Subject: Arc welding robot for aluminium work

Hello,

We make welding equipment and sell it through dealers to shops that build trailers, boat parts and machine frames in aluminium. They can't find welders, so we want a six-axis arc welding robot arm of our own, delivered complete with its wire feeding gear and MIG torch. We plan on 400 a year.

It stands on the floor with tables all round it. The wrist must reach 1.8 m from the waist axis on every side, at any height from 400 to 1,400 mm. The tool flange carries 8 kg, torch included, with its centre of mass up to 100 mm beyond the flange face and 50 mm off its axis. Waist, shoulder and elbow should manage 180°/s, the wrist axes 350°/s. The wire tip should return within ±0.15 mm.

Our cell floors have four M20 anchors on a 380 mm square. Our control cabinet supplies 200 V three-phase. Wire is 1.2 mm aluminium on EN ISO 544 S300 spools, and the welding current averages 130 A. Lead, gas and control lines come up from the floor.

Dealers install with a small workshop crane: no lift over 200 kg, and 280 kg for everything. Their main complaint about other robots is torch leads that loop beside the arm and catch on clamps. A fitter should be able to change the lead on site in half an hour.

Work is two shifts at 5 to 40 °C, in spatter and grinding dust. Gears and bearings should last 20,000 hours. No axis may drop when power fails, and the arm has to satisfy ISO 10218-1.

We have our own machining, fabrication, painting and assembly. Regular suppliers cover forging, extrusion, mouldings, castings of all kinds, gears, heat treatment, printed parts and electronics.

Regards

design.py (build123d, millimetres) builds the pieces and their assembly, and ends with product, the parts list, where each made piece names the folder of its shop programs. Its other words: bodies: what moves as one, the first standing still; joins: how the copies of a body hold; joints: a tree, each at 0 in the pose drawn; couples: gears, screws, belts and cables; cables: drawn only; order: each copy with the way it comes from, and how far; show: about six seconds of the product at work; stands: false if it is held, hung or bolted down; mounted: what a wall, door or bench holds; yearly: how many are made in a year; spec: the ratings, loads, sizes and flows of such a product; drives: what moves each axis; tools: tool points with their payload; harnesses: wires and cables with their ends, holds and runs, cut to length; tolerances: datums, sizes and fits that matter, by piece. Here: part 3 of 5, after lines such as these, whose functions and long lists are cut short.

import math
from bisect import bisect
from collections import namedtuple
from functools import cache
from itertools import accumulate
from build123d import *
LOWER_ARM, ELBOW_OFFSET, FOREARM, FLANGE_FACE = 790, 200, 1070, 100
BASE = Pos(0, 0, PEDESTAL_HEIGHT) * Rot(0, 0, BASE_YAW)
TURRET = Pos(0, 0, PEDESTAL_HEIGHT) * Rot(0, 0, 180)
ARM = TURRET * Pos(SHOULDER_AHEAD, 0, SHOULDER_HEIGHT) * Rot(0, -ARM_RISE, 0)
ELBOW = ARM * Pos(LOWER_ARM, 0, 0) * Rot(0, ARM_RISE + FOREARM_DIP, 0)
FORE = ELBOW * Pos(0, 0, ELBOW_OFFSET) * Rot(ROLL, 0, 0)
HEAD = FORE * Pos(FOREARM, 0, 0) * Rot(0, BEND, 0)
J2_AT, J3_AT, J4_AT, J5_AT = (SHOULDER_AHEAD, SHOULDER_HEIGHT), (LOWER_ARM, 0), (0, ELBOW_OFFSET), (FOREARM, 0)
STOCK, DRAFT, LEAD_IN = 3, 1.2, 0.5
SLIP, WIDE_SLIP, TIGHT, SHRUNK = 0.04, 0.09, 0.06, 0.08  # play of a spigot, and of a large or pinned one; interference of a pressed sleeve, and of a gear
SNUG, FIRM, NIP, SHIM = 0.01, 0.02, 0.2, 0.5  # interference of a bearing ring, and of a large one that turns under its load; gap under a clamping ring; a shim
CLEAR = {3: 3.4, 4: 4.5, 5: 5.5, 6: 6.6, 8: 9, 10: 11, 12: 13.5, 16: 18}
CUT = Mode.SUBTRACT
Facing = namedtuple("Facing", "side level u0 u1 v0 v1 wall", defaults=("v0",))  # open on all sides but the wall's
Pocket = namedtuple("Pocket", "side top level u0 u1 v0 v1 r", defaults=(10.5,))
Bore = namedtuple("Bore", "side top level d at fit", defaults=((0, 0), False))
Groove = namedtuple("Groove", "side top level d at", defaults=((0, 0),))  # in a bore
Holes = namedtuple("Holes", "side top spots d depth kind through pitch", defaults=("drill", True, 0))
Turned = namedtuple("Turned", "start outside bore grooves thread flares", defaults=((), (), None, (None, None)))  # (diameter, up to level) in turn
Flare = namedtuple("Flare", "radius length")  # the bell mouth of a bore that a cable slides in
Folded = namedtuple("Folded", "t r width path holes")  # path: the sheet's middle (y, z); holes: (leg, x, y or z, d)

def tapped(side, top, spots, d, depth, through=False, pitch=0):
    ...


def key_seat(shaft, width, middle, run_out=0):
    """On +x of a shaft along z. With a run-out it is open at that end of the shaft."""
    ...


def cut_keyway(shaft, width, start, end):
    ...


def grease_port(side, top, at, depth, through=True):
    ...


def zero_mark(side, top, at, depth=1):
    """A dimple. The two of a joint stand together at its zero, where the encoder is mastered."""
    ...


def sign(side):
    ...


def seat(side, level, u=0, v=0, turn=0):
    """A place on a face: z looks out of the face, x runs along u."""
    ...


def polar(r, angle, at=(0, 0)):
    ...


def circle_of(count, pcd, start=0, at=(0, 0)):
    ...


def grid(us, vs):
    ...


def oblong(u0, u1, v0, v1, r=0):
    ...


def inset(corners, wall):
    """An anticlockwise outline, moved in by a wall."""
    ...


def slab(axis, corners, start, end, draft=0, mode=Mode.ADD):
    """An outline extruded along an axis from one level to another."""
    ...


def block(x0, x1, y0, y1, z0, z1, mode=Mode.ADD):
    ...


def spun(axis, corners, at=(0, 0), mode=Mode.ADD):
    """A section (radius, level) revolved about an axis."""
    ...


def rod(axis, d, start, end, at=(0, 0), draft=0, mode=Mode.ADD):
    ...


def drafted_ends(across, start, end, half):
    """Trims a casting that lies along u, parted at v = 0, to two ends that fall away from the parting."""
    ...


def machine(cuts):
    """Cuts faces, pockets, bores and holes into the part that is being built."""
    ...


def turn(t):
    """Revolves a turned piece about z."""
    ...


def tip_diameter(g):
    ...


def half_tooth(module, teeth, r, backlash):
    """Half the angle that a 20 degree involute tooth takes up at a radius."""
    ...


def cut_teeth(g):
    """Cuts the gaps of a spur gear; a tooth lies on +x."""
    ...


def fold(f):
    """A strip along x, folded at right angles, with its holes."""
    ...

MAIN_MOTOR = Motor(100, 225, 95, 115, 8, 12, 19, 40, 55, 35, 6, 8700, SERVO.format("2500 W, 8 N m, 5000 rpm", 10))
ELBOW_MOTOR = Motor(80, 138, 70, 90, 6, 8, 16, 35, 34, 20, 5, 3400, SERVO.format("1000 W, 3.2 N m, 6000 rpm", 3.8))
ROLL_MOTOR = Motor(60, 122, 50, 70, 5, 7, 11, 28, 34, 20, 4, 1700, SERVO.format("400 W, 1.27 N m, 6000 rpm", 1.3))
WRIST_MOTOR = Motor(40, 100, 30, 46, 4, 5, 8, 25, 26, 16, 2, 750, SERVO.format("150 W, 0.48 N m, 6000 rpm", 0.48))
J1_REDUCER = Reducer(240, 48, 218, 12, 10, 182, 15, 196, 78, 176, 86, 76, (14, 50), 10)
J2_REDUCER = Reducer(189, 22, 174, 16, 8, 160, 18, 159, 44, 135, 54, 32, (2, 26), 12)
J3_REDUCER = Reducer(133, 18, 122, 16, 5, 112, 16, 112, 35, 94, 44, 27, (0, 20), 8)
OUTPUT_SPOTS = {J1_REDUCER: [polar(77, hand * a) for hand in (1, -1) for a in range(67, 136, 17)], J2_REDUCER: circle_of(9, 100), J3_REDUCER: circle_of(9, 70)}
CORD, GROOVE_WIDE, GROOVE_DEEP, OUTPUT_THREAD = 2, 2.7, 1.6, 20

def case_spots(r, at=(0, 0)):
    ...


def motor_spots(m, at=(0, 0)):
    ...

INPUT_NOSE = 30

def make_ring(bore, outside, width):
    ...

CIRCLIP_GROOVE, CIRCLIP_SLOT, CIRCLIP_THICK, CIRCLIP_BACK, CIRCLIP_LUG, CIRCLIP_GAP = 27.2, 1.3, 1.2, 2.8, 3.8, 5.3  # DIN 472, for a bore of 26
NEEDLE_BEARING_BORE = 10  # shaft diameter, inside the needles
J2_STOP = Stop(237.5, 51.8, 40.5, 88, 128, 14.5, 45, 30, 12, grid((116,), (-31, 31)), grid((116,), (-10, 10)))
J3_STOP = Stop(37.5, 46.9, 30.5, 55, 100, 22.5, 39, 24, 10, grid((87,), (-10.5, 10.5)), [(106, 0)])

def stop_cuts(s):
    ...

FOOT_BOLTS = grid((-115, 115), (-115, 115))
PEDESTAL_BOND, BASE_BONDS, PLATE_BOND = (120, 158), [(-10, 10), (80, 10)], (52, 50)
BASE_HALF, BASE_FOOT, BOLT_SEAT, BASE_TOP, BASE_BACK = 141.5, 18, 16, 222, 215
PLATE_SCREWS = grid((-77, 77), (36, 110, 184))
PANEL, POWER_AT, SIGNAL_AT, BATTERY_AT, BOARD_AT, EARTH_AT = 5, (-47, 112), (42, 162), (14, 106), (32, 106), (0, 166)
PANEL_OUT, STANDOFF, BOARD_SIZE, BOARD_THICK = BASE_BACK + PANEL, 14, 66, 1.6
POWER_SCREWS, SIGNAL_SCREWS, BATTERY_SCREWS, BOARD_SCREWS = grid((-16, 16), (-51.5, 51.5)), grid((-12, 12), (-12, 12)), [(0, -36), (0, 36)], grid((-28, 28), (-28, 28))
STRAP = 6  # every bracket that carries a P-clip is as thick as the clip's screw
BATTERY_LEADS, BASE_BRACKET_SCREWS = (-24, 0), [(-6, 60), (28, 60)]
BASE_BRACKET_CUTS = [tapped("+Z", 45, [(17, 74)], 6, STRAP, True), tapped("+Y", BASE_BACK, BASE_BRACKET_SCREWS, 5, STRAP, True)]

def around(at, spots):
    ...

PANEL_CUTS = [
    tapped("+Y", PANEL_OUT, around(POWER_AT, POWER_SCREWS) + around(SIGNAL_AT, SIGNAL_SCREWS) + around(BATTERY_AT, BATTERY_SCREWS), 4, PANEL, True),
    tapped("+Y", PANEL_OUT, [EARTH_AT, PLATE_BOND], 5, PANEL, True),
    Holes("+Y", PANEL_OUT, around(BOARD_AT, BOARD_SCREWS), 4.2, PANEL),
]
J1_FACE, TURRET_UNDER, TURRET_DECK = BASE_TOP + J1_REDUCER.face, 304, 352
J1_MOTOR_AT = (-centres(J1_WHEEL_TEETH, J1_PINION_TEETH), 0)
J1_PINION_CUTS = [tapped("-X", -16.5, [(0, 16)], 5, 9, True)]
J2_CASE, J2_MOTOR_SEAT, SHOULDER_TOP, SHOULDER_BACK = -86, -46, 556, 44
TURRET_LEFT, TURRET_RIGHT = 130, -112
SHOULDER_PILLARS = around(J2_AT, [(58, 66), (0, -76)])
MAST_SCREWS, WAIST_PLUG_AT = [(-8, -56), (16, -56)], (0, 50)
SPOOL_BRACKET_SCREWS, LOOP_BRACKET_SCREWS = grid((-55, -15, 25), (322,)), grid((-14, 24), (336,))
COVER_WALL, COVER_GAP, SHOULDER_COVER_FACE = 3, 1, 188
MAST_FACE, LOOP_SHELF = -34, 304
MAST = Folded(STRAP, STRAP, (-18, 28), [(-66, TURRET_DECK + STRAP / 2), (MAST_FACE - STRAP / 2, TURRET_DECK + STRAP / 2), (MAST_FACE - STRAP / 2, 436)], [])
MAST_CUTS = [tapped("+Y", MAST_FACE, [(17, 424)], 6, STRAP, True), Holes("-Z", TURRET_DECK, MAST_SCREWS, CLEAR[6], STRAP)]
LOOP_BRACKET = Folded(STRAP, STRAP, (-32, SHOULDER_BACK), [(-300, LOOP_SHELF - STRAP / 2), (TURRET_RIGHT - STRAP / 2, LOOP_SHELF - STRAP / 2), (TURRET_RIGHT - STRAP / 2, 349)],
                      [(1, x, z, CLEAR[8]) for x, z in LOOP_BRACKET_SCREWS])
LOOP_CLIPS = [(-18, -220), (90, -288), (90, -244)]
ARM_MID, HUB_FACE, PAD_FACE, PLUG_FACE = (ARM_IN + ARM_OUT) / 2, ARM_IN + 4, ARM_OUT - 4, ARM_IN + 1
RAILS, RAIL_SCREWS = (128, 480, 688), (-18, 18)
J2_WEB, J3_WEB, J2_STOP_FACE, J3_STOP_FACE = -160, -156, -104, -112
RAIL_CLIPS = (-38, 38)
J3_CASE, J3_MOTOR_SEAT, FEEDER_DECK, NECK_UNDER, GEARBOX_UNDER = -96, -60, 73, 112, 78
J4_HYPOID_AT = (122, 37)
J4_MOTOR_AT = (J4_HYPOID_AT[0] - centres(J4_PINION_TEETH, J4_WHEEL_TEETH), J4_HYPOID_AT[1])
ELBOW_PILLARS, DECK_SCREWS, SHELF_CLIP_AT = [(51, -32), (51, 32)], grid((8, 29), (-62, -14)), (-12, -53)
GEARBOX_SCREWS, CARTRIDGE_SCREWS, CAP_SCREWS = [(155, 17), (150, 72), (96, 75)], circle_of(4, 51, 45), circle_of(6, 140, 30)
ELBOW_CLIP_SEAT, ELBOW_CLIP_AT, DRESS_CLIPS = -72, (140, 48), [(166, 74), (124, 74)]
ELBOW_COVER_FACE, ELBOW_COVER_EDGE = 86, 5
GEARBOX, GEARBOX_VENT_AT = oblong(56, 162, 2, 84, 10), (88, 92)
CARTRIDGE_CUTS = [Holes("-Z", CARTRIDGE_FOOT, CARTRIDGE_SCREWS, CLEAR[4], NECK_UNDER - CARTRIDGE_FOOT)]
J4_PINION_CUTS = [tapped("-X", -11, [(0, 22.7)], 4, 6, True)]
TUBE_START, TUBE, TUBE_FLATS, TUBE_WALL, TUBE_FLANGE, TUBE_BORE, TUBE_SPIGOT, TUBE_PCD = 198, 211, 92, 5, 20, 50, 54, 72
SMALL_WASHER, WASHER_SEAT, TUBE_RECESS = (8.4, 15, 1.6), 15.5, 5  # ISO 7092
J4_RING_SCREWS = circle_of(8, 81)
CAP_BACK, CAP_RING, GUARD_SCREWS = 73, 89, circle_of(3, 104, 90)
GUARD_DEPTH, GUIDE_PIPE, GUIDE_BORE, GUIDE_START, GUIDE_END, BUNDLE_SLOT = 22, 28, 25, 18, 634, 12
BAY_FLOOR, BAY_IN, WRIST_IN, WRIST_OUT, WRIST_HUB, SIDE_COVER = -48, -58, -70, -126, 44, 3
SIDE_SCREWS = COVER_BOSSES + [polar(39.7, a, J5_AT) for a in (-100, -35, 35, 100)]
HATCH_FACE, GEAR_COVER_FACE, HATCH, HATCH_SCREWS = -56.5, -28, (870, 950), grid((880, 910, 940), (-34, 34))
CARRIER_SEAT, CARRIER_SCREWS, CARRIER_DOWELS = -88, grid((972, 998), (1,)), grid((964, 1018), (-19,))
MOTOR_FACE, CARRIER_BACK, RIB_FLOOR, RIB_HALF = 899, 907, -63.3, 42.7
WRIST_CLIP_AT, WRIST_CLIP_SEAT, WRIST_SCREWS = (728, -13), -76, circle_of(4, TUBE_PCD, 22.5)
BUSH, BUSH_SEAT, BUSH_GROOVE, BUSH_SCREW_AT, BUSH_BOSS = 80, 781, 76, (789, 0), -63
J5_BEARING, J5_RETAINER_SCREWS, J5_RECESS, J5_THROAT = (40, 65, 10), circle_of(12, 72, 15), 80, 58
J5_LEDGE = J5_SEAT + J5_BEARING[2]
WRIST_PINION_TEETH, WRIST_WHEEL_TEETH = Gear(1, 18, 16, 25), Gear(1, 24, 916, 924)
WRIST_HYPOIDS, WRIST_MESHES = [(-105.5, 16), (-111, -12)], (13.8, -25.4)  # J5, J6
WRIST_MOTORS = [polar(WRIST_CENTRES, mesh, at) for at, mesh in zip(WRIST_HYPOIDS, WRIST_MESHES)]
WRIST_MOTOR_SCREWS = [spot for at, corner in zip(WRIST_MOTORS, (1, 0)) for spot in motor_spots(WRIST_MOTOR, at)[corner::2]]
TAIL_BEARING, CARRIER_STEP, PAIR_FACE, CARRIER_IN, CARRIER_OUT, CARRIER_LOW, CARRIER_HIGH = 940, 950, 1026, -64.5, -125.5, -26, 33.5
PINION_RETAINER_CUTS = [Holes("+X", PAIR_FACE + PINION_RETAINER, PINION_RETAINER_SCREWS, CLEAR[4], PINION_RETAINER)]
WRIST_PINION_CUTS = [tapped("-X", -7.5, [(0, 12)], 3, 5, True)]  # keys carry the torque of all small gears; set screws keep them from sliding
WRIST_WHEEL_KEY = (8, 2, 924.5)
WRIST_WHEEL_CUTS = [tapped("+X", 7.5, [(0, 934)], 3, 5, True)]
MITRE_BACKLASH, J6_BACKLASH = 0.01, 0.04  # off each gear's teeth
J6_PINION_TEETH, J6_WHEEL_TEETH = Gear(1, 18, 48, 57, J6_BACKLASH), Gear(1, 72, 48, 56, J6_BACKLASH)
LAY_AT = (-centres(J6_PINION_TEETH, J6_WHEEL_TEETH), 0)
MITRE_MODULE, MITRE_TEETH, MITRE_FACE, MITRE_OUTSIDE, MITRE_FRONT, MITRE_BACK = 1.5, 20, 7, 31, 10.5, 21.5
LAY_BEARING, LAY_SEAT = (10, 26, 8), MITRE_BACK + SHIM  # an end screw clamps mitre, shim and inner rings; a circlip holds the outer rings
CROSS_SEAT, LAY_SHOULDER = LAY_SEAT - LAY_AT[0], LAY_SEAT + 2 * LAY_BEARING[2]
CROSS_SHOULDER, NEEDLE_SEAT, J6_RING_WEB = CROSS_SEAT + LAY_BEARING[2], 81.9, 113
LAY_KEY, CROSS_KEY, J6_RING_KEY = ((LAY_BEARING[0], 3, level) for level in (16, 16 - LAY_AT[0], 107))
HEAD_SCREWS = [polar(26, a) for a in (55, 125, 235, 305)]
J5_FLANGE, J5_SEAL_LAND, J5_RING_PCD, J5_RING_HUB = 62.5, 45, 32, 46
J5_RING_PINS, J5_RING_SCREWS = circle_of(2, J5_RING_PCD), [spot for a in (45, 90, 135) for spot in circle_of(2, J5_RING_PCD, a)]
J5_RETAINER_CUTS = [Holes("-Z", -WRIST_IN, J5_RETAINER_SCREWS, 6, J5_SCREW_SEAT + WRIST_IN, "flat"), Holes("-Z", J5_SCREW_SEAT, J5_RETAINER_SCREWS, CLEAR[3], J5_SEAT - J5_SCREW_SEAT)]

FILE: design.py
def make_j5_ring_gear():
    with BuildPart() as gear:
        turn(Turned(J5_LEDGE + SHIM, [(J5_RING_HUB, 94), (70, 100)], [(J5_BEARING[0] + SLIP, 92 + NIP), (24, 96), (50, 100)]))
        machine([Holes("+Z", 96, J5_RING_SCREWS, CLEAR[4], 4), Holes("+Z", 96, J5_RING_PINS, 4, 4)])
    return gear.part


def make_j6_ring_gear():
    with BuildPart() as gear:
        turn(Turned(100.7, [(40, 105.5), (17, 116)], [(NEEDLE_BEARING_BORE - SNUG, J6_RING_WEB), (CLEAR[4], 116)]))
        spun("Z", oblong(8.5, 14, 104, 106), mode=CUT)
        cut_keyway(*J6_RING_KEY[:2], 100, J6_RING_WEB)
    return gear.part


@cache
def make_mitre_gear():
    """The apex of its pitch cone lies at the origin."""
    lean = math.sqrt(0.5)
    pitch, spur = MITRE_MODULE * MITRE_TEETH / 2, MITRE_TEETH / lean

    def heel(rise):
        return pitch + rise * MITRE_MODULE * lean, pitch - rise * MITRE_MODULE * lean

    def flank(rise, hand):
        half_gap = (180 / spur - half_tooth(MITRE_MODULE, spur, MITRE_MODULE * (spur / 2 + rise), MITRE_BACKLASH)) / lean
        return Vector(*polar(heel(rise)[0], 180 / MITRE_TEETH + hand * half_gap), heel(rise)[1])

    gap = [flank(rise, hand) for hand in (1, -1) for rise in (-1.25, -0.6, 0, 0.6, 1.2)[::hand]]
    tip, root = heel(1), heel(-2)
    with BuildPart() as gear:
        share = 1 - MITRE_FACE * lean / pitch
        toe = [(share * r, share * z) for r, z in (root, tip)]
        spun("Z", [(5, MITRE_FRONT), (7, MITRE_FRONT), *toe, tip, root, (8.5, root[1]), (8.5, MITRE_BACK), (5, MITRE_BACK)])
        rod("Z", MITRE_OUTSIDE, 0, MITRE_BACK, mode=Mode.INTERSECT)
        cutter = Solid.make_loft([Wire.make_polygon([p * (level / p.Z) for p in gap]) for level in (8, 18)], ruled=True)
        with PolarLocations(0, MITRE_TEETH):
            add(cutter, mode=CUT)
        cut_keyway(*LAY_KEY[:2], 0, MITRE_BACK)
    return gear.part


HEAD_IN, HEAD_OUT, HEAD_HUB, HEAD_RING, RING_BACK, RING_FACE, HEAD_SCREW_SEAT = -26, -68, 40, 55, 36, 70, -33.5
J6_BEARING, J6_RETAINER_SCREWS, MITRE_ROOM, CAP_SEAT = (50, 80, 13), circle_of(6, 99, 30), MITRE_OUTSIDE + 1, -35
RETAINER_SEAL = RING_FACE + NIP - GROOVE_DEEP  # an O-ring round the bearing seals the gap under its retainer
# A sleeve in the head keeps the torch cable off the turning flange, and two slots in its end hold the cable's swivel
SLEEVE_MOUTH, SLEEVE_SHOULDER, SLOT_FLOOR, SLEEVE_END, SLEEVE_SEAT, SLEEVE, SLEEVE_SLOT = 29, 35, 88, 94, 46, 41, 6
WRIST_SLEEVE = Turned(SLEEVE_MOUTH, [(SLEEVE_SEAT + TIGHT, SLEEVE_SHOULDER), (50, SLEEVE_SHOULDER + 2), (SLEEVE, SLEEVE_END)], [(SLEEVE - 4, SLEEVE_END)], flares=(Flare(40, 15), None))
WRIST_SLEEVE_CUTS = [Pocket("+Z", SLEEVE_END, SLOT_FLOOR, -SLEEVE / 2 - SLEEVE_SLOT, SLEEVE / 2 + SLEEVE_SLOT, -SLEEVE_SLOT / 2, SLEEVE_SLOT / 2, SLEEVE_SLOT / 2)]
HEAD_CUTS = [
    Facing("+X", RING_FACE, -74, 58, -58, 58),
    Bore("+X", RING_FACE, RETAINER_SEAL, J6_BEARING[1] + 2 * GROOVE_WIDE),
    Bore("+X", RETAINER_SEAL, 59, J6_BEARING[1], fit=True),
    Bore("+X", 59, 46, 76),
    Bore("+X", 46, 39, 62, fit=True),
    Bore("+X", 39, SLEEVE_SHOULDER, 51.5),
    Bore("+X", SLEEVE_SHOULDER, SLEEVE_MOUTH - 1, SLEEVE_SEAT, fit=True),
    tapped("+X", RING_FACE, J6_RETAINER_SCREWS, 4, 11),
    Bore("-X", -HEAD_HUB - 1, CAP_SEAT, MITRE_ROOM + 1, LAY_AT),
    Bore("-X", CAP_SEAT, 18, MITRE_ROOM, LAY_AT),
    Bore("-X", 18, LAY_SHOULDER, LAY_BEARING[1] - SNUG, LAY_AT, True),
    Groove("-X", LAY_SEAT - CIRCLIP_SLOT, LAY_SEAT, CIRCLIP_GROOVE, LAY_AT),
    Holes("-X", LAY_SHOULDER, [LAY_AT], 22, 20, "flat"),
    Facing("-Y", HEAD_OUT, -44, 76, -44, 44),
    Bore("-Y", HEAD_OUT, -J5_FLANGE, 64, fit=True),
    Bore("-Y", -J5_FLANGE, -48, MITRE_ROOM + 1),
    Holes("-Y", -J5_FLANGE, HEAD_SCREWS, CLEAR[5], 30),
    Holes("+Y", HEAD_IN + 2, HEAD_SCREWS, 9.5, HEAD_IN + 2 - HEAD_SCREW_SEAT, "flat"),
]
HEAD_PORTS = [grease_port("-Z", -HEAD_HUB, (0, LAY_AT[0]), 26), grease_port("+Y", HEAD_RING, (52.5, 0), 18)]
HEAD_JIG_CUTS = [*HEAD_PORTS, zero_mark("+Z", HEAD_HUB, (0, -65))]
LAY_SHAFT = Turned(MITRE_FRONT + NIP, [(10 + SNUG, LAY_SHOULDER), (14, 48), (tip_diameter(J6_PINION_TEETH), 57)])
LAY_SHAFT_ENDS, LAY_SHAFT_CUTS = [tapped("-Z", LAY_SHAFT.start, [(0, 0)], 4, 11.5)], [key_seat(*LAY_KEY, -4)]
J6_WHEEL = Turned(48, [(tip_diameter(J6_WHEEL_TEETH), 56), (58, 59)], [(50 - SHRUNK, 59)])
# Hollow tool flange: bore 42 H7, six M4 on a 56 circle, pin hole 6 H7
FLANGE_SCREWS, FLANGE_PIN = circle_of(6, 56), [polar(28, 90)]
TOOL_FLANGE = Turned(38, [(50, 72), (58, 75), (70, FLANGE_FACE)], [(42, FLANGE_FACE)])
TOOL_FLANGE_CUTS = [tapped("+Z", FLANGE_FACE, FLANGE_SCREWS, 4, 10), Holes("+Z", FLANGE_FACE, FLANGE_PIN, 6, 6, "ream", False)]
J6_RETAINER = Turned(RING_FACE + NIP, [(108, 86)], [(80, 72), (73, 76), (90, 86)])
J6_RETAINER_CUTS = [Holes("+Z", 86, J6_RETAINER_SCREWS, CLEAR[4], 16)]
FLANGE_MARKS, RETAINER_MARKS = [zero_mark("-X", -35, (0, 90))], [zero_mark("+Z", 86, (-49.5, 0))]


@cache
def head_skin():
    with BuildPart() as skin:
        spun("Y", [(0, HEAD_OUT - 4), (HEAD_HUB, HEAD_OUT - 4), (HEAD_HUB, HEAD_IN + 0.5, 7), (0, HEAD_IN + 0.5)])
        drafted_ends("X", HEAD_OUT - STOCK, HEAD_IN, 60)
        with BuildPart():
            spun("X", [(0, RING_BACK - 1.5), (HEAD_RING, RING_BACK - 1.5, 18), (HEAD_RING, RING_FACE + 4), (0, RING_FACE + 4)])
            drafted_ends("Y", RING_BACK - 1, RING_FACE + 3.5, 60)
        with BuildPart():
            rod("X", 66, RING_BACK + 1, SLEEVE_MOUTH - 1, draft=25)
            drafted_ends("Y", SLEEVE_MOUTH, RING_FACE, 60)
        for end in (33, -33):
            slab("Z", oblong(0, RING_FACE + 2.8, HEAD_OUT - 2.4, HEAD_IN - 3, 2), 0, end, DRAFT)
    return skin.part


def make_wrist_head():
    with BuildPart() as head:
        add(head_skin())
        machine(HEAD_CUTS + HEAD_JIG_CUTS)
    return head.part


def make_wrist_cable_sleeve():
    with BuildPart() as sleeve:
        turn(WRIST_SLEEVE)
        machine(WRIST_SLEEVE_CUTS)
    return sleeve.part


def make_j6_pinion_shaft():
    with BuildPart() as shaft:
        turn(LAY_SHAFT)
        cut_teeth(J6_PINION_TEETH)
        machine(LAY_SHAFT_ENDS + LAY_SHAFT_CUTS)
    return shaft.part


def make_j6_flange_gear():
    with BuildPart() as gear:
        turn(J6_WHEEL)
        cut_teeth(J6_WHEEL_TEETH)
    return gear.part


def make_tool_flange():
    with BuildPart() as flange:
        turn(TOOL_FLANGE)
        machine(TOOL_FLANGE_CUTS + FLANGE_MARKS)
    return flange.part


def make_j6_bearing_retainer():
    with BuildPart() as ring:
        turn(J6_RETAINER)
        machine(J6_RETAINER_CUTS + RETAINER_MARKS)
    return ring.part


def make_sealing_cap():
    with BuildPart() as cap:
        turn(Turned(0, [(MITRE_ROOM + 0.2, 7)]))
        rod("Z", MITRE_ROOM - 4, 2, 7, mode=CUT)
    return cap.part


# ---------------------------------------------------------------- torch, in levels along J6 from the wrist centre

MOUNT_FACE, SENSOR_FACE, HOLDER_STEP, HOLDER_END, TORCH_BODY = 140, 220, 268, 322, 24
NECK_KNEE, NECK_RADIUS, NECK_ANGLE, NOZZLE_START, NOZZLE, STICK_OUT = 360, 120, 22, 45, 80, 15
NOTCH_AT, NOTCH_FLOOR = 286, 10  # a set screw in this notch holds the torch and clocks its neck
SENSOR_SCREWS, HOLDER_SCREWS = circle_of(3, 62, 30), circle_of(3, 62, 90)
# Only the torch's limp, insulated tail passes the collision sensor, so it can tilt; the live torch begins 12 mm deep in its insulating holder
CABLE_WAY, SENSOR_SPIGOT, TORCH_TAIL = 36, 44, SENSOR_FACE + 12
SENSOR_GROOVE = (86, 158, 163)
# The torch cable ends in a swivel, so J6 doesn't twist it. Its insulated housing is set in the mount, and the torch's tail plugs into it through a funnel
SWIVEL_START, SWIVEL_SPLIT, SWIVEL_SOCKET, SWIVEL_END, SWIVEL_SCREW_AT, SWIVEL_GROOVE = SLOT_FLOOR + 0.3, FLANGE_FACE, 146, 172, 126, 34
SPINDLE_NOSE, POWER_PIN, WIRE_WAY = 18, 12, 5
TORCH_MOUNT = Turned(FLANGE_FACE - 4, [(42 - WIDE_SLIP, FLANGE_FACE), (82, 112), (76, MOUNT_FACE)], [(CABLE_WAY, MOUNT_FACE - 4), (SENSOR_SPIGOT, MOUNT_FACE)])
TORCH_MOUNT_CUTS = [
    Holes("+Z", MOUNT_FACE, FLANGE_SCREWS, 8, 28, "flat"),
    Holes("+Z", 112, FLANGE_SCREWS, CLEAR[4], 12),
    tapped("+Z", MOUNT_FACE, SENSOR_SCREWS, 5, 12),
    Holes("-Z", FLANGE_FACE, FLANGE_PIN, 6, 7, "ream", False),
]
TORCH_MOUNT_JIG_CUTS = [tapped("+Y", 38, [(0, SWIVEL_SCREW_AT)], 6, 20.5, True)]
TORCH_HOLDER = Turned(SENSOR_FACE, [(86, 240), (78, HOLDER_STEP), (52, 304), (44, HOLDER_END)], [(CABLE_WAY, TORCH_TAIL), (TORCH_BODY, HOLDER_END)])
TORCH_HOLDER_CUTS = [
    Holes("+Z", HOLDER_STEP, HOLDER_SCREWS, 9.5, 28, "flat"),
    Holes("-Z", SENSOR_FACE, HOLDER_SCREWS, CLEAR[5], 20),
    tapped("-X", -26, [(0, NOTCH_AT)], 6, 16, True),
]
SENSOR_CUTS = [tapped("+Z", SENSOR_FACE, HOLDER_SCREWS, 5, 12)]
NECK_TURN = Rot(0, 0, 35)
NECK_END = NECK_TURN * Pos(0, -NECK_RADIUS, NECK_KNEE) * Rot(NECK_ANGLE, 0, 0) * Pos(0, NECK_RADIUS, NOZZLE_START)


def make_torch_mount():
    with BuildPart() as mount:
        turn(TORCH_MOUNT)
        machine(TORCH_MOUNT_CUTS + TORCH_MOUNT_JIG_CUTS)
    return mount.part


def make_swivel_spindle():
    """The swivel's bearings, gas seals, current contact and two signal rings are left out"""
    with BuildPart() as spindle:
        turn(Turned(SWIVEL_START, [(CABLE_WAY - 1, SWIVEL_SPLIT - NIP), (SPINDLE_NOSE, SWIVEL_SOCKET - 4)]))
        block(-SLEEVE / 2 + NIP, SLEEVE / 2 - NIP, SLIP - SLEEVE_SLOT / 2, SLEEVE_SLOT / 2 - SLIP, SWIVEL_START, SLEEVE_END)
        rod("Z", WIRE_WAY, SWIVEL_START, SWIVEL_SOCKET, mode=CUT)
    return spindle.part


def make_swivel_housing():
    bore = [(SPINDLE_NOSE + SLIP, SWIVEL_SOCKET - 4 + SLIP), (WIRE_WAY, SWIVEL_SOCKET), (POWER_PIN, SWIVEL_END)]
    with BuildPart() as housing:
        turn(Turned(SWIVEL_SPLIT, [(CABLE_WAY - WIDE_SLIP, SWIVEL_END)], bore, [(SWIVEL_GROOVE, SWIVEL_SCREW_AT - 3.2, SWIVEL_SCREW_AT + 3.2)], flares=(None, Flare(6, 5.5))))
    return housing.part


def make_torch_tail():
    """The contact band and the gas seal on its pin are left out"""
    with BuildPart() as tail:
        turn(Turned(SWIVEL_SOCKET + 2, [(POWER_PIN, SWIVEL_END + 2), (20, TORCH_TAIL)], [(WIRE_WAY, TORCH_TAIL)]))
    return tail.part


def make_sensor_gaiter():
    floor, start, end = SENSOR_GROOVE
    with BuildPart() as gaiter:
        spun("Z", [(floor / 2, start), (47, start, 2), (47, end, 2), (floor / 2, end)])
    return gaiter.part


def make_collision_sensor():
    with BuildPart() as sensor:
        turn(Turned(MOUNT_FACE - 3, [(SENSOR_SPIGOT - SLIP, MOUNT_FACE), (80, 152), (92, SENSOR_FACE)], [(CABLE_WAY, SENSOR_FACE)], [SENSOR_GROOVE]))
        machine([Holes("+Z", SENSOR_FACE, SENSOR_SCREWS, 9.5, 60, "flat"), Holes("+Z", 160, SENSOR_SCREWS, CLEAR[5], 20), *SENSOR_CUTS])
    return sensor.part

def make_torch_holder():
    with BuildPart() as holder:
        turn(TORCH_HOLDER)
        machine(TORCH_HOLDER_CUTS)
    return holder.part


def make_torch_body():
    with BuildPart() as body:
        turn(Turned(TORCH_TAIL, [(TORCH_BODY - SLIP, HOLDER_END), (27, 342)], [(WIRE_WAY, TORCH_TAIL + 4), (8, 342)]))
        block(-TORCH_BODY, -NOTCH_FLOOR, -TORCH_BODY, TORCH_BODY, NOTCH_AT - 3.2, NOTCH_AT + 3.2, CUT)
    return body.part


def make_torch_neck():
    with BuildPart() as neck:
        with BuildLine(Plane.YZ) as path:
            Line((0, 342), (0, NECK_KNEE))
            bend = CenterArc((-NECK_RADIUS, NECK_KNEE), NECK_RADIUS, 0, NECK_ANGLE)
            Line(bend @ 1, bend @ 1 + (bend % 1) * NOZZLE_START)
        with BuildSketch(Plane.XY.offset(342)):
            Circle(10)
            Circle(4, mode=CUT)
        sweep(path=path.line)
    return neck.part


def make_gas_nozzle():
    with BuildPart() as nozzle:
        spun("Z", [(9, 0), (12.5, 0), (12.5, 55), (9, NOZZLE), (7.5, NOZZLE), (10.5, 54), (10.5, 10), (9, 10)])
    return nozzle.part


def make_contact_tip():
    """Gas diffuser, tip and the wire that stands in it are one solid"""
    with BuildPart() as tip:
        spun("Z", [(4, 0), (7, 0), (7, 45), (4, 50), (3, NOZZLE - 1), (0.6, NOZZLE - 1), (0.6, NOZZLE + STICK_OUT), (0, NOZZLE + STICK_OUT), (0, 36), (4, 36)])
        rod("X", 3, -8, 8, (0, 28), mode=CUT)  # gas ports
    return tip.part


# ---------------------------------------------------------------- wire feeder

FEEDER_BACK, FEEDER_FRONT, FEEDER_UNDER, FEEDER_TOP, FEEDER_HALF = -302, -88, 91, 322, 75
FEEDER_SIDE = [(FEEDER_BACK, FEEDER_UNDER, 10), (-112, FEEDER_UNDER, 10), (-112, 150, 10), (FEEDER_FRONT, 170, 10), (FEEDER_FRONT, FEEDER_TOP, 10), (FEEDER_BACK, FEEDER_TOP, 10)]
SHELF, SHELF_BACK, SHELF_FRONT, SHELF_HALF, SHELF_LIP, SHELF_HOLE = 8, -298, -76, 80, 44, 20
FEEDER_SCREWS, INSULATOR_SCREWS = grid((-276, -134), (-38, 30)), grid((-250, -164), (-50, 50))
SHELF_MID, SHELF_TOP = FEEDER_DECK + SHELF / 2, FEEDER_DECK + SHELF
FEEDER_BRACKET = Folded(SHELF, 12, (SHELF_BACK, SHELF_FRONT), [(-SHELF_HALF, SHELF_LIP), (-SHELF_HALF, SHELF_MID), (SHELF_HALF, SHELF_MID), (SHELF_HALF, SHELF_LIP)],
                        [(1, x, y, d) for spots, d in ((FEEDER_SCREWS, SHELF_HOLE), (DECK_SCREWS, CLEAR[8]), ([SHELF_CLIP_AT], CLEAR[6])) for x, y in spots])
SHELF_TONGUE = [(SHELF_FRONT, -62), (-40, -76, 30), (42, -76, 6), (42, 0, 6), (-20, 0, 30), (SHELF_FRONT, 60)]
FEEDER_BRACKET_CUTS = [tapped("+Z", SHELF_TOP, INSULATOR_SCREWS, 6, SHELF, True), Holes("+Y", SHELF_HALF + SHELF / 2, [(-205, 53)], CLEAR[6], SHELF)]
INSULATOR = oblong(-308, -116, -80, 80, 4)
INSULATOR_CUTS = [Holes("+Z", FEEDER_UNDER, INSULATOR_SCREWS, 13, 6.5, "flat"), Holes("+Z", FEEDER_UNDER, INSULATOR_SCREWS + FEEDER_SCREWS, CLEAR[6], 10.3, "flat")]
WELD_SOCKET, CONTROL_SOCKET, GAS_SOCKET = (20, 118), (-24, 112), (-50, 128)  # (y, z) on the feeder's front
FEED_ROLLS = grid((-222, -172), (ELBOW_OFFSET - 20.6, ELBOW_OFFSET + 20.6))
TORCH_PLUG_END, INLET_END, FEEDER_BOSS = 16, -360, 14
FEEDER_INLET = Turned(-FEEDER_BOSS, [(12, 0), (22, 12), (13, 30), (17, FEEDER_BACK - INLET_END)], [(4, FEEDER_BACK - INLET_END)])
CURRENT_BAR, GAS_BORE, GAS_PIPE = 2, -33, 6  # inside, a copper bar joins the studs of socket and connector, and a pipe the valve and the connector
BAR_BACK = -FEEDER_BOSS - CURRENT_BAR
WELDING_SOCKET = Turned(BAR_BACK - 8, [(19, BAR_BACK), (12, 0), (36, 26)])
# The torch cable's plug is slim enough to be threaded through the arm from the flange; a sunk set screw holds it in the feeder's connector
CONNECTOR_FLOOR, CONNECTOR_STEP, CONNECTOR_END, CABLE_PLUG, CABLE_PLUG_GROOVE, CABLE_PLUG_SCREW_AT = 20, 46, TORCH_PLUG_END - FEEDER_FRONT, 22, 20, 58
TORCH_CONNECTOR = Turned(GAS_BORE - 6, [(24, BAR_BACK), (16, 0), (52, 24), (42, 70), (36, CONNECTOR_END)],
                         [(1.6, GAS_BORE - 3), (WIRE_WAY, CONNECTOR_FLOOR - 1), (POWER_PIN, CONNECTOR_STEP), (CABLE_PLUG, CONNECTOR_END)], [(32, 76 + 8 * k, 79 + 8 * k) for k in range(3)])
TORCH_CONNECTOR_CUTS = [tapped("+Y", 21, [(0, CABLE_PLUG_SCREW_AT)], 6, 11, True)]
TORCH_CABLE_PLUG = Turned(CONNECTOR_FLOOR, [(POWER_PIN, CONNECTOR_STEP), (CABLE_PLUG - WIDE_SLIP, CONNECTOR_END)], [(WIRE_WAY, CONNECTOR_END)],
                          [(CABLE_PLUG_GROOVE, CABLE_PLUG_SCREW_AT - 3.2, CABLE_PLUG_SCREW_AT + 3.2)])
FEEDER_STUDS = [Holes("+X", -112, [WELD_SOCKET], 12, FEEDER_BOSS), Holes("+X", FEEDER_FRONT, [J4_AT], 16, FEEDER_BOSS)]
FEEDER_CUTS = [tapped("-Z", FEEDER_UNDER, FEEDER_SCREWS, 6, FEEDER_BOSS, True), tapped("-X", FEEDER_BACK, [J4_AT], 12, FEEDER_BOSS, True), *FEEDER_STUDS]


def make_feeder_bracket():
    with BuildPart() as bracket:
        slab("Z", SHELF_TONGUE, FEEDER_DECK, SHELF_TOP)
        fold(FEEDER_BRACKET)
        machine(FEEDER_BRACKET_CUTS)
    return bracket.part


def make_feeder_insulator():
    with BuildPart() as plate:
        slab("Z", INSULATOR, SHELF_TOP, FEEDER_UNDER)
        machine(INSULATOR_CUTS)
    return plate.part


def make_feeder_case():
    with BuildPart() as case:
        slab("Y", FEEDER_SIDE, -FEEDER_HALF, 45)
        fillet(case.edges().group_by(Axis.Y)[0], 6)
        slab("Y", inset(FEEDER_SIDE, 3), 4 - FEEDER_HALF, 45, mode=CUT)
        for h in FEEDER_CUTS:
            for at in h.spots:
                rod(h.side[1], 2.2 * h.d, h.top, h.top - sign(h.side) * h.depth, at)
        for x in (-254, -118):
            slab("Y", [(x - 16, FEEDER_TOP - 1), (x + 16, FEEDER_TOP - 1), (x + 7, FEEDER_TOP + 14, 4), (x - 7, FEEDER_TOP + 14, 4)], 20, 44)  # door hinges
        rod("X", 24, -113, -104, CONTROL_SOCKET)
        machine(FEEDER_CUTS)
    return case.part


def make_feeder_frame():
    with BuildPart() as frame:
        slab("Y", [(FEEDER_BACK - 10, FEEDER_UNDER + 1, 6), (-116, FEEDER_UNDER + 1, 6), (FEEDER_FRONT - 2, 200, 10), (FEEDER_FRONT + 14, FEEDER_TOP + 4, 6), (FEEDER_BACK, FEEDER_TOP + 4, 6)], 45, 64)
        slab("Y", inset(FEEDER_SIDE, 22), 45, 64, mode=CUT)
        for x, z in ((-311, 122), (-303, 296)):
            rod("X", 9, x + 2, x - 3, (54.5, z), 10)  # screw heads
    return frame.part


def make_feeder_door():
    with BuildPart() as door:
        slab("Y", [(-296, FEEDER_UNDER + 2, 6), (-116, FEEDER_UNDER + 2, 6), (-92, 200, 10), (-88, 309, 6), (-288, 309, 6)], 64, FEEDER_HALF)
        fillet(door.edges().group_by(Axis.Y)[-1], 4)
        with BuildSketch(Plane.XZ.offset(-FEEDER_HALF)):
            with Locations((-214, 232)):
                Ellipse(36, 13)
        extrude(amount=-1.5)
        for at in grid((-146, -162, -178), (108,)):
            rod("Y", 6, FEEDER_HALF, FEEDER_HALF + 1, at, 40)  # rivets
    return door.part


def make_feeder_drive():
    with BuildPart() as drive:
        block(-262, -130, -22, -7, 150, 250)
        rod("Y", 84, 4 - FEEDER_HALF, -22, (-197, 185))
        rod("Z", 48, 185, 312, (-197, -46))
        for at in FEED_ROLLS:
            rod("Y", 14, -7, 11, at)
            rod("Y", 40, -5, 5, at)
    return drive.part


def make_gas_valve():
    """Its seat and plunger, and the feeder's control leads, are left out"""
    with BuildPart() as valve:
        block(-150, -115, GAS_SOCKET[0] - 12, GAS_SOCKET[0] + 12, 112, 142)
    return valve.part


def make_feeder_current_bar():
    low, high = (stud.top - FEEDER_BOSS for stud in FEEDER_STUDS)
    front = [(low, 104), (low, 160), (high, 178), (high, 216)]
    with BuildPart() as bar:
        slab("Y", front + [(x - CURRENT_BAR, z + 1) for x, z in front[::-1]], -14, 34)
        machine([stud._replace(depth=-BAR_BACK) for stud in FEEDER_STUDS])
    return bar.part


def make_feeder_gas_pipe():
    x, y = FEEDER_FRONT + GAS_BORE, GAS_SOCKET[0]
    with BuildPart() as pipe:
        with BuildLine(Plane.YZ.offset(x)) as path:
            FilletPolyline((y, 142), (y, ELBOW_OFFSET), (-6, ELBOW_OFFSET), radius=20)
        with BuildSketch(Plane((x, y, 142))):
            Circle(GAS_PIPE / 2)
            Circle(GAS_PIPE / 2 - 1, mode=CUT)
        sweep(path=path.line)
    return pipe.part


def make_torch_connector():
    with BuildPart() as connector:
        turn(TORCH_CONNECTOR)
        machine([Holes("-X", -12, [(0, GAS_BORE)], GAS_PIPE, 6, "flat"), Holes("-X", -12, [(0, GAS_BORE)], 3, 12), *TORCH_CONNECTOR_CUTS])
    return connector.part


def make_stub(shape):
    """A knob, socket, plug or coupling at the feeder."""
    with BuildPart() as stub:
        turn(shape)
    return stub.part


# ---------------------------------------------------------------- wire spool: z toward the lid from the joint of the shells, x along the spout

SPOOL_AT, SPOOL_JOINT, SHELL_DEPTH, SHELL_RADIUS, SHELL_WALL, SHELL_DRAFT = (-15, 533), 274, 70, 178, 3.4, 4
SPOOL = TURRET * seat("+Y", SPOOL_JOINT, *SPOOL_AT, -135)
SPOUT_END, SPOUT_AT, LATCH_FACE, SHELL_RIBS = 196, -100, 181, (58, 88, 114, 141)
SPOUT = [(0, -175, 14), (SPOUT_END, -175, 14), (SPOUT_END, -56, 14), (120, -10, 14), (0, -10, 14)]
SHELL_HOLES = [(-38, 0), (38, 0)]
SHELL_PLAY = 0.12  # the free side of a formed sheet may stand so much proud
OUTLET = Pos(SPOUT_END, SPOUT_AT, 0) * Rot(0, SHELL_DRAFT, 0) * seat("+X", SHELL_PLAY)
LATCH = Pos(0, LATCH_FACE, 0) * Rot(-SHELL_DRAFT, 0, 0) * seat("+Y", SHELL_PLAY, turn=180)
RIM_SCREWS, WIRE_HOLE = [(-20, -12), (20, -12)], (0, -12)
RIM_PLACES = [*[wall * Pos(*spot) for wall in (OUTLET, LATCH) for spot in RIM_SCREWS], OUTLET * Pos(*WIRE_HOLE)]
CASE_CUTS = [Holes("-Z", -SHELL_DEPTH, [(0, 0)], 25, SHELL_WALL + 1), Holes("-Z", -SHELL_DEPTH, SHELL_HOLES, CLEAR[6], SHELL_WALL + 1)]
LID_CUTS = [Holes("+Z", SHELL_DEPTH, [(0, 0)], CLEAR[6], 6), Holes("+Z", SHELL_DEPTH, SHELL_HOLES, 9, 6)]
SPOOL_BACK = SPOOL_JOINT - SHELL_DEPTH - SHELL_PLAY
CASE_SCREWS = [polar(38, a, SPOOL_AT) for a in (-45, 135)]
SPOOL_BRACKET = Folded(8, 10, (-72, 42), [(TURRET_LEFT + 4, 304), (TURRET_LEFT + 4, 362), (SPOOL_BACK - 4, 362), (SPOOL_BACK - 4, 585)],
                       [*[(0, x, z, CLEAR[10]) for x, z in SPOOL_BRACKET_SCREWS], (2, *SPOOL_AT, CLEAR[10])])
SPOOL_BRACKET_CUTS = [tapped("+Y", SPOOL_BACK, CASE_SCREWS, 6, 8, True)]
# The hub takes an EN ISO 544 S300 spool, and a spring presses it on a friction washer
SPINDLE = Turned(SPOOL_BACK - SPOOL_JOINT, [(24, -66), (40, -60), (20 - 0.1, 19), (12, SHELL_DEPTH - SHELL_WALL - 2)], thread=(12, SHELL_DEPTH - SHELL_WALL - 2, 34))
SPINDLE_CUTS = [tapped("-Z", SPINDLE.start, [(0, 0)], 10, 16), tapped("+Z", SPINDLE.outside[-1][1], [(0, 0)], 6, 12)]
COLLAR_GROOVE = (47, 54.8, 60.2)
SPOOL_HUB = Turned(-58, [(104, -50), (50, 62)], [(20, 20), (32, 62)], [COLLAR_GROOVE])
DRIVE_PIN_AT = (44.5, 0)
SPOOL_HUB_CUTS = [Holes("-Z", -58, [DRIVE_PIN_AT], 8, 8)]
HUB_COLLAR = Turned(53, [(72, 62)], [(50.2, 62)])
HUB_COLLAR_CUTS = [tapped("+X", 36, [(0, 57.5)], 5, 12, True)]
OUTLET_BLOCK, OUTLET_THICK = oblong(-38, 38, -34, 34, 8), 14
OUTLET_CUTS = [tapped("-Z", 0, RIM_SCREWS, 4, 10), tapped("+Z", OUTLET_THICK, [WIRE_HOLE], 12, OUTLET_THICK, True)]


def spool_shell_body(hand, wall=0, skirt=0):
    """The lid (hand 1) or the case (hand -1) as a solid: a dish, ribbed on the lid only, with half a spout and a flat for the latch."""
    top, slope = SHELL_DEPTH - wall, math.tan(math.radians(SHELL_DRAFT))
    face = top - 2 * (hand > 0)
    foot, crest = 6 - wall / 4, 2 - wall / 4
    ribs = [(r + out, level) for r in SHELL_RIBS[::-1] for out, level in ((foot, face), (crest, top), (-crest, top), (-foot, face))] if hand > 0 else []
    rim = SHELL_RADIUS - wall
    with BuildPart() as body:
        spun("Z", [(c[0], hand * c[1], *c[2:]) for c in [(0, -skirt), (rim + skirt * slope, -skirt), (rim - face * slope, face, 16 - wall), *ribs, (0, face)]])
        for corners, depth in ((SPOUT, 47.5), (oblong(-42, 42, 120, LATCH_FACE, 12), 30)):
            with BuildPart() as lobe:
                slab("Z", inset(corners, wall - skirt * slope), -hand * skirt, hand * (depth - wall), SHELL_DRAFT)
                fillet(lobe.edges().group_by(Axis.Z)[-(hand > 0)], 8 - wall)
    return body.part


def make_spool_case():
    with BuildPart() as case:
        add(spool_shell_body(-1))
        add(spool_shell_body(-1, SHELL_WALL), mode=CUT)
        machine(CASE_CUTS)
        with Locations(*RIM_PLACES):
            Cylinder(CLEAR[4] / 2, 10, mode=CUT)
    return case.part


def make_spool_lid():
    with BuildPart() as lid:
        add(spool_shell_body(1, skirt=-0.4))
        add(spool_shell_body(1, SHELL_WALL), mode=CUT)
        machine(LID_CUTS)
    return lid.part


def make_spool_bracket():
    with BuildPart() as bracket:
        fold(SPOOL_BRACKET)
        machine(SPOOL_BRACKET_CUTS)
    return bracket.part


def make_spool_spindle():
    with BuildPart() as spindle:
        turn(SPINDLE)
        machine(SPINDLE_CUTS)
    return spindle.part


def make_spool_hub():
    with BuildPart() as hub:
        turn(SPOOL_HUB)
        machine(SPOOL_HUB_CUTS)
    return hub.part


def make_spool_collar():
    with BuildPart() as collar:
        turn(HUB_COLLAR)
        machine(HUB_COLLAR_CUTS)
    return collar.part


BRAKE_SPRING = dict(wire=2.5, outer=20, active_coils=4, free_length=26, fitted_length=20)


def make_brake_spring():
    with BuildPart() as spring:
        spun("Z", oblong(BRAKE_SPRING["outer"] / 2 - BRAKE_SPRING["wire"], BRAKE_SPRING["outer"] / 2, 0, BRAKE_SPRING["fitted_length"]))
    return spring.part


def make_wire_outlet():
    with BuildPart() as outlet:
        slab("Z", OUTLET_BLOCK, 0, OUTLET_THICK)
        machine(OUTLET_CUTS)
    return outlet.part


def make_conduit_coupling():
    with BuildPart() as coupling:
        turn(Turned(-OUTLET_THICK, [(12, 0), (30, 14), (18, 22)], [(4, 22)]))
    return coupling.part


LATCH_CUTS = [tapped("-Z", 0, RIM_SCREWS, 4, 10)]


def make_lid_latch():
    with BuildPart() as latch:
        slab("Z", oblong(-38, 38, -22, 26, 3), 0, 14)
        for x in (-10, 6):
            block(x, x + 4, -22, 26, 9, 14, CUT)
        machine(LATCH_CUTS)
    return latch.part


def make_wire_spool():
    with BuildPart() as spool:
        turn(Turned(-50, [(300, -45), (280, 48), (300, 53)], [(50.5, 53)]))
        spun("Z", oblong(56, 96, -44, 47), mode=CUT)
        rod("Z", 10, -50, -34, DRIVE_PIN_AT, mode=CUT)
    return spool.part


# ---------------------------------------------------------------- places

PANEL_FACE = {at: BASE * seat("+Y", PANEL_OUT, *at) for at in (POWER_AT, SIGNAL_AT, BATTERY_AT)}
BOARD = BASE * seat("-Y", PANEL_OUT - STANDOFF, *BOARD_AT)
J1_IN, J1_OUT = BASE * seat("+Z", BASE_TOP, turn=30), TURRET * Pos(0, 0, BASE_TOP)
J2_IN, J2_OUT = TURRET * seat("-Y", J2_CASE, *J2_AT), ARM * seat("-Y", J2_CASE)
J3_IN, J3_OUT = ELBOW * seat("-Y", J3_CASE), ARM * seat("-Y", J3_CASE, *J3_AT)
J4_IN, J4_OUT = ELBOW * seat("+X", 0, *J4_AT), FORE * seat("+X", 0)
J5_IN, J5_OUT = FORE * seat("-Y", 0, *J5_AT), HEAD * seat("-Y", 0)
J6_LINE, LAY_LINE, CROSS_LINE = HEAD * seat("+X", 0), HEAD * seat("+X", 0, *LAY_AT), J5_OUT * Rot(0, 0, 180 / MITRE_TEETH)
J1_ROTOR = TURRET * seat("-Z", TURRET_DECK, *J1_MOTOR_AT)
J4_ROTOR, J4_HYPOID = ELBOW * seat("+Z", GEARBOX_UNDER, *J4_MOTOR_AT), ELBOW * seat("+Z", 0, *J4_HYPOID_AT)
J1_MOTOR, J4_MOTOR = J1_ROTOR * Rot(0, 0, -90), J4_ROTOR * Rot(0, 0, -90)
J2_MOTOR, J3_MOTOR = TURRET * seat("-Y", J2_MOTOR_SEAT, *J2_AT, 90), ELBOW * seat("-Y", J3_MOTOR_SEAT)
WRIST_STATORS = [FORE * seat("+X", MOTOR_FACE, *at) for at in WRIST_MOTORS]
WRIST_ROTORS = [place * Rot(0, 0, 180 + mesh) for place, mesh in zip(WRIST_STATORS, WRIST_MESHES)]
J5_HYPOID, J6_HYPOID = WRIST_SHAFTS = [FORE * seat("+X", 0, *at, 180 + mesh + 180 / WRIST_WHEEL_TEETH.teeth) for at, mesh in zip(WRIST_HYPOIDS, WRIST_MESHES)]
GUARD, CONNECTOR = J4_IN * seat("-Z", CAP_BACK, turn=180), ELBOW * seat("+X", FEEDER_FRONT, *J4_AT)
RAIL_FACE = PAD_FACE - STRAP
STOPS = {"J2": (J2_STOP, J2_IN * Rot(0, 0, J2_STOP.middle)), "J3": (J3_STOP, J3_IN * Rot(0, 0, J3_STOP.middle))}
EARTH_POINTS = {  # each lug leaves along x
    "earth": BASE * seat("-Y", BASE_BACK, *EARTH_AT, -90),
    "plate bond": BASE * seat("+Y", PANEL_OUT, *PLATE_BOND, 90),
    "base bond 1": BASE * seat("+Y", BASE_BACK, *BASE_BONDS[0]),
    "base bond 2": BASE * seat("+Y", BASE_BACK, *BASE_BONDS[1]),
    "pedestal bond": BASE * seat("+Z", 0, *PEDESTAL_BOND, 90),
}


def up(place, level, flipped=False):
    return place * seat("-Z" if flipped else "+Z", level)


# P-clips: bundle diameter, body, the place of the screw, its length
CLIPS = {
    "base": (18, "base", BASE * seat("+Z", 45, *BASE_BRACKET_CUTS[0].spots[0]), 8),
    "mast": (18, "turret", TURRET * seat("+Y", -34, *MAST_CUTS[0].spots[0]), 8),
    "loop": (15, "turret", TURRET * seat("+Z", LOOP_SHELF, *LOOP_CLIPS[0], 180), 8),
    "root": (15, "lower arm", ARM * seat("-Y", RAIL_FACE, RAILS[0], RAIL_SCREWS[0], -90), 20),
    "tip": (15, "lower arm", ARM * seat("-Y", RAIL_FACE, RAILS[2], RAIL_SCREWS[0], -100), 20),
    "elbow": (15, "elbow", ELBOW * seat("+Y", ELBOW_CLIP_SEAT, *ELBOW_CLIP_AT, 180), 12),
    "shelf": (10, "elbow", ELBOW * seat("+Z", SHELF_TOP, *SHELF_CLIP_AT, -90), 20),
    "wrist": (10, "forearm", FORE * seat("-Y", WRIST_CLIP_SEAT, *WRIST_CLIP_AT, -90), 12),
    "lead 1": (15, "turret", TURRET * seat("+Z", LOOP_SHELF, *LOOP_CLIPS[1], 100), 8),
    "lead 2": (15, "lower arm", ARM * seat("-Y", RAIL_FACE, RAILS[0], RAIL_CLIPS[1], -90), 8),
    "lead 3": (15, "lower arm", ARM * seat("-Y", RAIL_FACE, RAILS[1], RAIL_SCREWS[1], -102), 20),
    "lead 4": (15, "lower arm", ARM * seat("-Y", RAIL_FACE, RAILS[2], RAIL_SCREWS[1], -110), 20),
    "lead 5": (15, "elbow", ELBOW * seat("-Y", J3_CASE, *DRESS_CLIPS[0], 200), 12),
    "lines 1": (18, "turret", TURRET * seat("+Z", LOOP_SHELF, *LOOP_CLIPS[2], 90), 8),
    "lines 2": (18, "lower arm", ARM * seat("-Y", RAIL_FACE, RAILS[0], RAIL_CLIPS[0], 90), 8),
    "lines 3": (18, "lower arm", ARM * seat("-Y", RAIL_FACE, RAILS[1], RAIL_CLIPS[0], 110), 8),
    "lines 4": (18, "lower arm", ARM * seat("-Y", RAIL_FACE, RAILS[2], RAIL_CLIPS[0], 40), 8),
    "lines 5": (18, "elbow", ELBOW * seat("-Y", J3_CASE, *DRESS_CLIPS[1], 200), 12),
}


def on(frame, side, level, spots=((0, 0),)):
    return [frame * seat(side, level, *spot) for spot in spots]


def cap(d, length):
    return "ISO4762", d, length


def button(d, length):
    return "ISO7380", d, length


def grub(d, length):
    return "ISO4026", d, length


WASHER_SIZES = {6: (6.4, 12, 1.6), 8: (8.4, 16, 1.6), 12: (13, 24, 2.5), 16: (17, 30, 3)}  # ISO 7089
WASHERS = {  # at the spring's ends, and where a head bears on plastics, or hard on a casting
    "spool brake": (12, [up(SPOOL, 20), up(SPOOL, 42.5)]),
    "foot": (16, on(BASE, "+Z", BOLT_SEAT, FOOT_BOLTS)),
    "J2 carrier": (12, on(ARM, "-Y", J2_WEB, OUTPUT_SPOTS[J2_REDUCER])),
    "J3 carrier": (8, on(ARM, "-Y", J3_WEB, around(J3_AT, OUTPUT_SPOTS[J3_REDUCER]))),
    "insulator": (6, on(ELBOW, "+Z", FEEDER_UNDER - INSULATOR_CUTS[0].depth, INSULATOR_SCREWS)),
    "feeder": (6, on(ELBOW, "-Z", SHELF_TOP, FEEDER_SCREWS)),
    "spool case": (6, on(SPOOL, "+Z", SHELL_WALL - SHELL_DEPTH, SHELL_HOLES)),
    "lid": (6, on(SPOOL, "+Z", SHELL_DEPTH - 2)),
}
FOREARM_JOINTS = {tag: on(FORE, "+X", TUBE_START + k * TUBE + TUBE_FLANGE, circle_of(4, TUBE_PCD, 22.5 + 45 * k)) for k, tag in enumerate(("tube 1", "tube 2", "wrist arm"))}


def on_washers(tag):
    d, places = WASHERS[tag]
    return [up(place, WASHER_SIZES[d][2]) for place in places]


def all_washers(size):
    return [place * make_ring(*WASHER_SIZES[d]) for d, places in WASHERS.values() if d == size for place in places]


def stop_screws(s, place):
    return on(place, "+Z", s.thick - stop_cuts(s)[1].depth, s.screws)


END_WASHER = (4.3, 12, 1.6)  # DIN 7349
MITRES = [up(CROSS_LINE, -LAY_AT[0]), LAY_LINE]
# Screws by what they hold: size, body, places. Cap screws are of class 12.9
SCREWS = {
    "foot": (("ISO4017", 16, 35), "base", on_washers("foot")),
    "plate": (cap(5, 12), "base", on(BASE, "+Y", PANEL_OUT, PLATE_SCREWS)),
    "sockets": (cap(4, 8), "base", on(BASE, "+Y", PANEL_OUT + 4, PANEL_CUTS[0].spots)),
    "base bracket": (button(5, 10), "base", on(BASE, "+Y", PANEL_OUT, BASE_BRACKET_SCREWS)),
    **{tag: (button(5, 8), "base", [up(place, 1.8)]) for tag, place in EARTH_POINTS.items()},  # on the ring lug and its lock washer
    "board": (cap(3, 6), "base", on(BOARD, "+Z", BOARD_THICK, BOARD_SCREWS)),
    "J1 case": (cap(10, 65), "base", on(BASE, "+Z", BASE_TOP + J1_REDUCER.thick, case_spots(J1_REDUCER))),
    "J1 carrier": (cap(10, 50), "turret", on(TURRET, "+Z", TURRET_DECK - 11, OUTPUT_SPOTS[J1_REDUCER])),
    "J1 motor": (cap(8, 25), "turret", on(J1_MOTOR, "-Z", -MAIN_MOTOR.flange, motor_spots(MAIN_MOTOR))),
    "J1 pinion": (grub(5, 6), "J1 rotor", on(J1_ROTOR, "-X", -MAIN_MOTOR.shaft / 2 - 6, J1_PINION_CUTS[0].spots)),
    "mast": (cap(6, 16), "turret", on(TURRET, "+Z", TURRET_DECK + MAST.t, MAST_SCREWS)),
    "loop bracket": (cap(8, 20), "turret", on(TURRET, "-Y", TURRET_RIGHT - LOOP_BRACKET.t, LOOP_BRACKET_SCREWS)),
    "J2 case": (cap(8, 35), "turret", on(J2_IN, "+Z", J2_REDUCER.thick, case_spots(J2_REDUCER))),
    "J2 motor": (cap(8, 25), "turret", on(J2_MOTOR, "-Z", -MAIN_MOTOR.flange, motor_spots(MAIN_MOTOR))),
    "J2 input": (cap(5, 40), "J2 rotor", on(J2_MOTOR, "+Z", MAIN_MOTOR.reach + INPUT_NOSE)),
    "J2 stop": (cap(12, 55), "turret", stop_screws(*STOPS["J2"])),
    "J2 carrier": (cap(12, 40), "lower arm", on_washers("J2 carrier")),
    "shoulder cover": (button(5, 10), "turret", on(TURRET, "+Y", SHOULDER_COVER_FACE, SHOULDER_PILLARS)),
    "rails": (cap(6, 16), "lower arm", on(ARM, "-Y", RAIL_FACE, grid(RAILS[:2], RAIL_SCREWS)[1:3])),  # the rails' other screws hold clips too
    "J3 carrier": (cap(8, 30), "lower arm", on_washers("J3 carrier")),
    "J3 case": (cap(5, 30), "elbow", on(J3_IN, "+Z", J3_REDUCER.thick, case_spots(J3_REDUCER))),
    "J3 motor": (cap(6, 20), "elbow", on(J3_MOTOR, "-Z", -ELBOW_MOTOR.flange, motor_spots(ELBOW_MOTOR))),
    "J3 input": (cap(5, 40), "J3 rotor", on(J3_MOTOR, "+Z", ELBOW_MOTOR.reach + INPUT_NOSE)),
    "J3 stop": (cap(10, 50), "elbow", stop_screws(*STOPS["J3"])),
    "elbow cover": (button(5, 10), "elbow", on(ELBOW, "+Y", ELBOW_COVER_FACE, ELBOW_PILLARS)),
    "J4 cartridge": (cap(4, 16), "elbow", on(J4_HYPOID, *CARTRIDGE_CUTS[0][:3])),
    "J4 housing": (cap(6, 45), "elbow", on(ELBOW, "-Z", GEARBOX_UNDER, GEARBOX_SCREWS)),
    "J4 vent": (button(6, 8), "elbow", on(ELBOW, "+Y", GEARBOX[2][1], [GEARBOX_VENT_AT])),
    "J4 motor": (cap(5, 16), "elbow", on(J4_MOTOR, "-Z", -ROLL_MOTOR.flange, motor_spots(ROLL_MOTOR))),
    "J4 pinion": (grub(4, 5), "J4 rotor", on(J4_ROTOR, "-X", -ROLL_MOTOR.shaft / 2 - 5, J4_PINION_CUTS[0].spots)),
    "J4 cap": (cap(5, 16), "elbow", on(J4_IN, "-Z", CAP_BACK + 5, CAP_SCREWS)),
    "guard": (button(4, 30), "elbow", on(GUARD, "+Z", GUARD_DEPTH, GUARD_SCREWS)),
    "J4 ring": (cap(5, 20), "forearm", on(J4_OUT, "-Z", 136, J4_RING_SCREWS)),
    **{tag: (cap(8, 40), "forearm", [up(place, SMALL_WASHER[2]) for place in places]) for tag, places in FOREARM_JOINTS.items()},
    "cable bush": (grub(6, 16), "forearm", on(FORE, "-Y", -BUSH_GROOVE / 2 - 16, [BUSH_SCREW_AT])),
    "side cover": (button(4, 10), "forearm", on(FORE, "-Y", WRIST_OUT - SIDE_COVER, SIDE_SCREWS)),
    "gear cover": (cap(4, 10), "forearm", on(FORE, "+Y", HATCH_FACE + COVER_WALL, HATCH_SCREWS)),
    "carrier": (cap(6, 40), "forearm", on(FORE, "-Y", CARRIER_OUT + 8.5, CARRIER_SCREWS)),
    "wrist motors": (cap(4, 25), "forearm", on(FORE, "-X", MOTOR_FACE - WRIST_MOTOR.flange, WRIST_MOTOR_SCREWS)),
    "pinion retainer": (cap(4, 12), "forearm", on(FORE, *PINION_RETAINER_CUTS[0][:3])),
    **{f"{joint} pinion": (grub(3, 4), f"{joint} rotor", on(place, "-X", -WRIST_MOTOR.shaft / 2 - 4, WRIST_PINION_CUTS[0].spots)) for joint, place in zip(("J5", "J6"), WRIST_ROTORS)},
    **{f"{joint} wheel": (grub(3, 4), f"{joint} hypoid pinion", on(place, "+X", WRIST_WHEEL_KEY[0] / 2 + 4, WRIST_WHEEL_CUTS[0].spots)) for joint, place in zip(("J5", "J6"), WRIST_SHAFTS)},
    "J6 ring": (cap(4, 12), "J6 cross shaft", on(CROSS_LINE, "+Z", J6_RING_WEB + 3)),
    "cross mitre": (cap(4, 12), "J6 cross shaft", on(MITRES[0], "-Z", MITRE_FRONT - END_WASHER[2])),
    "lay mitre": (cap(4, 12), "J6 pinion shaft", on(MITRES[1], "-Z", MITRE_FRONT - END_WASHER[2])),
    "J5 retainer": (cap(3, 10), "forearm", on(J5_IN, *J5_RETAINER_CUTS[1][:3])),

    "J5 ring": (cap(4, 12), "wrist", on(J5_OUT, "+Z", 96, J5_RING_SCREWS)),
    "head": (cap(5, 35), "wrist", on(HEAD, "+Y", HEAD_SCREW_SEAT, HEAD_SCREWS)),
    "J6 retainer": (cap(4, 25), "wrist", on(J6_LINE, *J6_RETAINER_CUTS[0][:3])),
    "torch mount": (cap(4, 20), "flange", on(J6_LINE, *TORCH_MOUNT_CUTS[1][:3])),
    "swivel": (grub(6, 16), "flange", on(J6_LINE, "+Y", SWIVEL_GROOVE / 2 + 16, [(0, SWIVEL_SCREW_AT)])),
    "sensor": (cap(5, 30), "flange", on(J6_LINE, "+Z", MOUNT_FACE + 20, SENSOR_SCREWS)),
    "holder": (cap(5, 30), "flange", on(J6_LINE, "+Z", SENSOR_FACE + 20, HOLDER_SCREWS)),
    "torch": (grub(6, 8), "flange", on(J6_LINE, "-X", -NOTCH_FLOOR - 8, TORCH_HOLDER_CUTS[2].spots)),  # it is live, and sunk out of reach
    "feeder bracket": (cap(8, 20), "elbow", on(ELBOW, "+Z", SHELF_TOP, DECK_SCREWS)),
    "insulator": (button(6, 12), "elbow", on_washers("insulator")),
    "feeder": (cap(6, 25), "elbow", on_washers("feeder")),
    "cable plug": (grub(6, 8), "elbow", on(CONNECTOR, "+Y", CABLE_PLUG_GROOVE / 2 + 8, TORCH_CONNECTOR_CUTS[0].spots)),
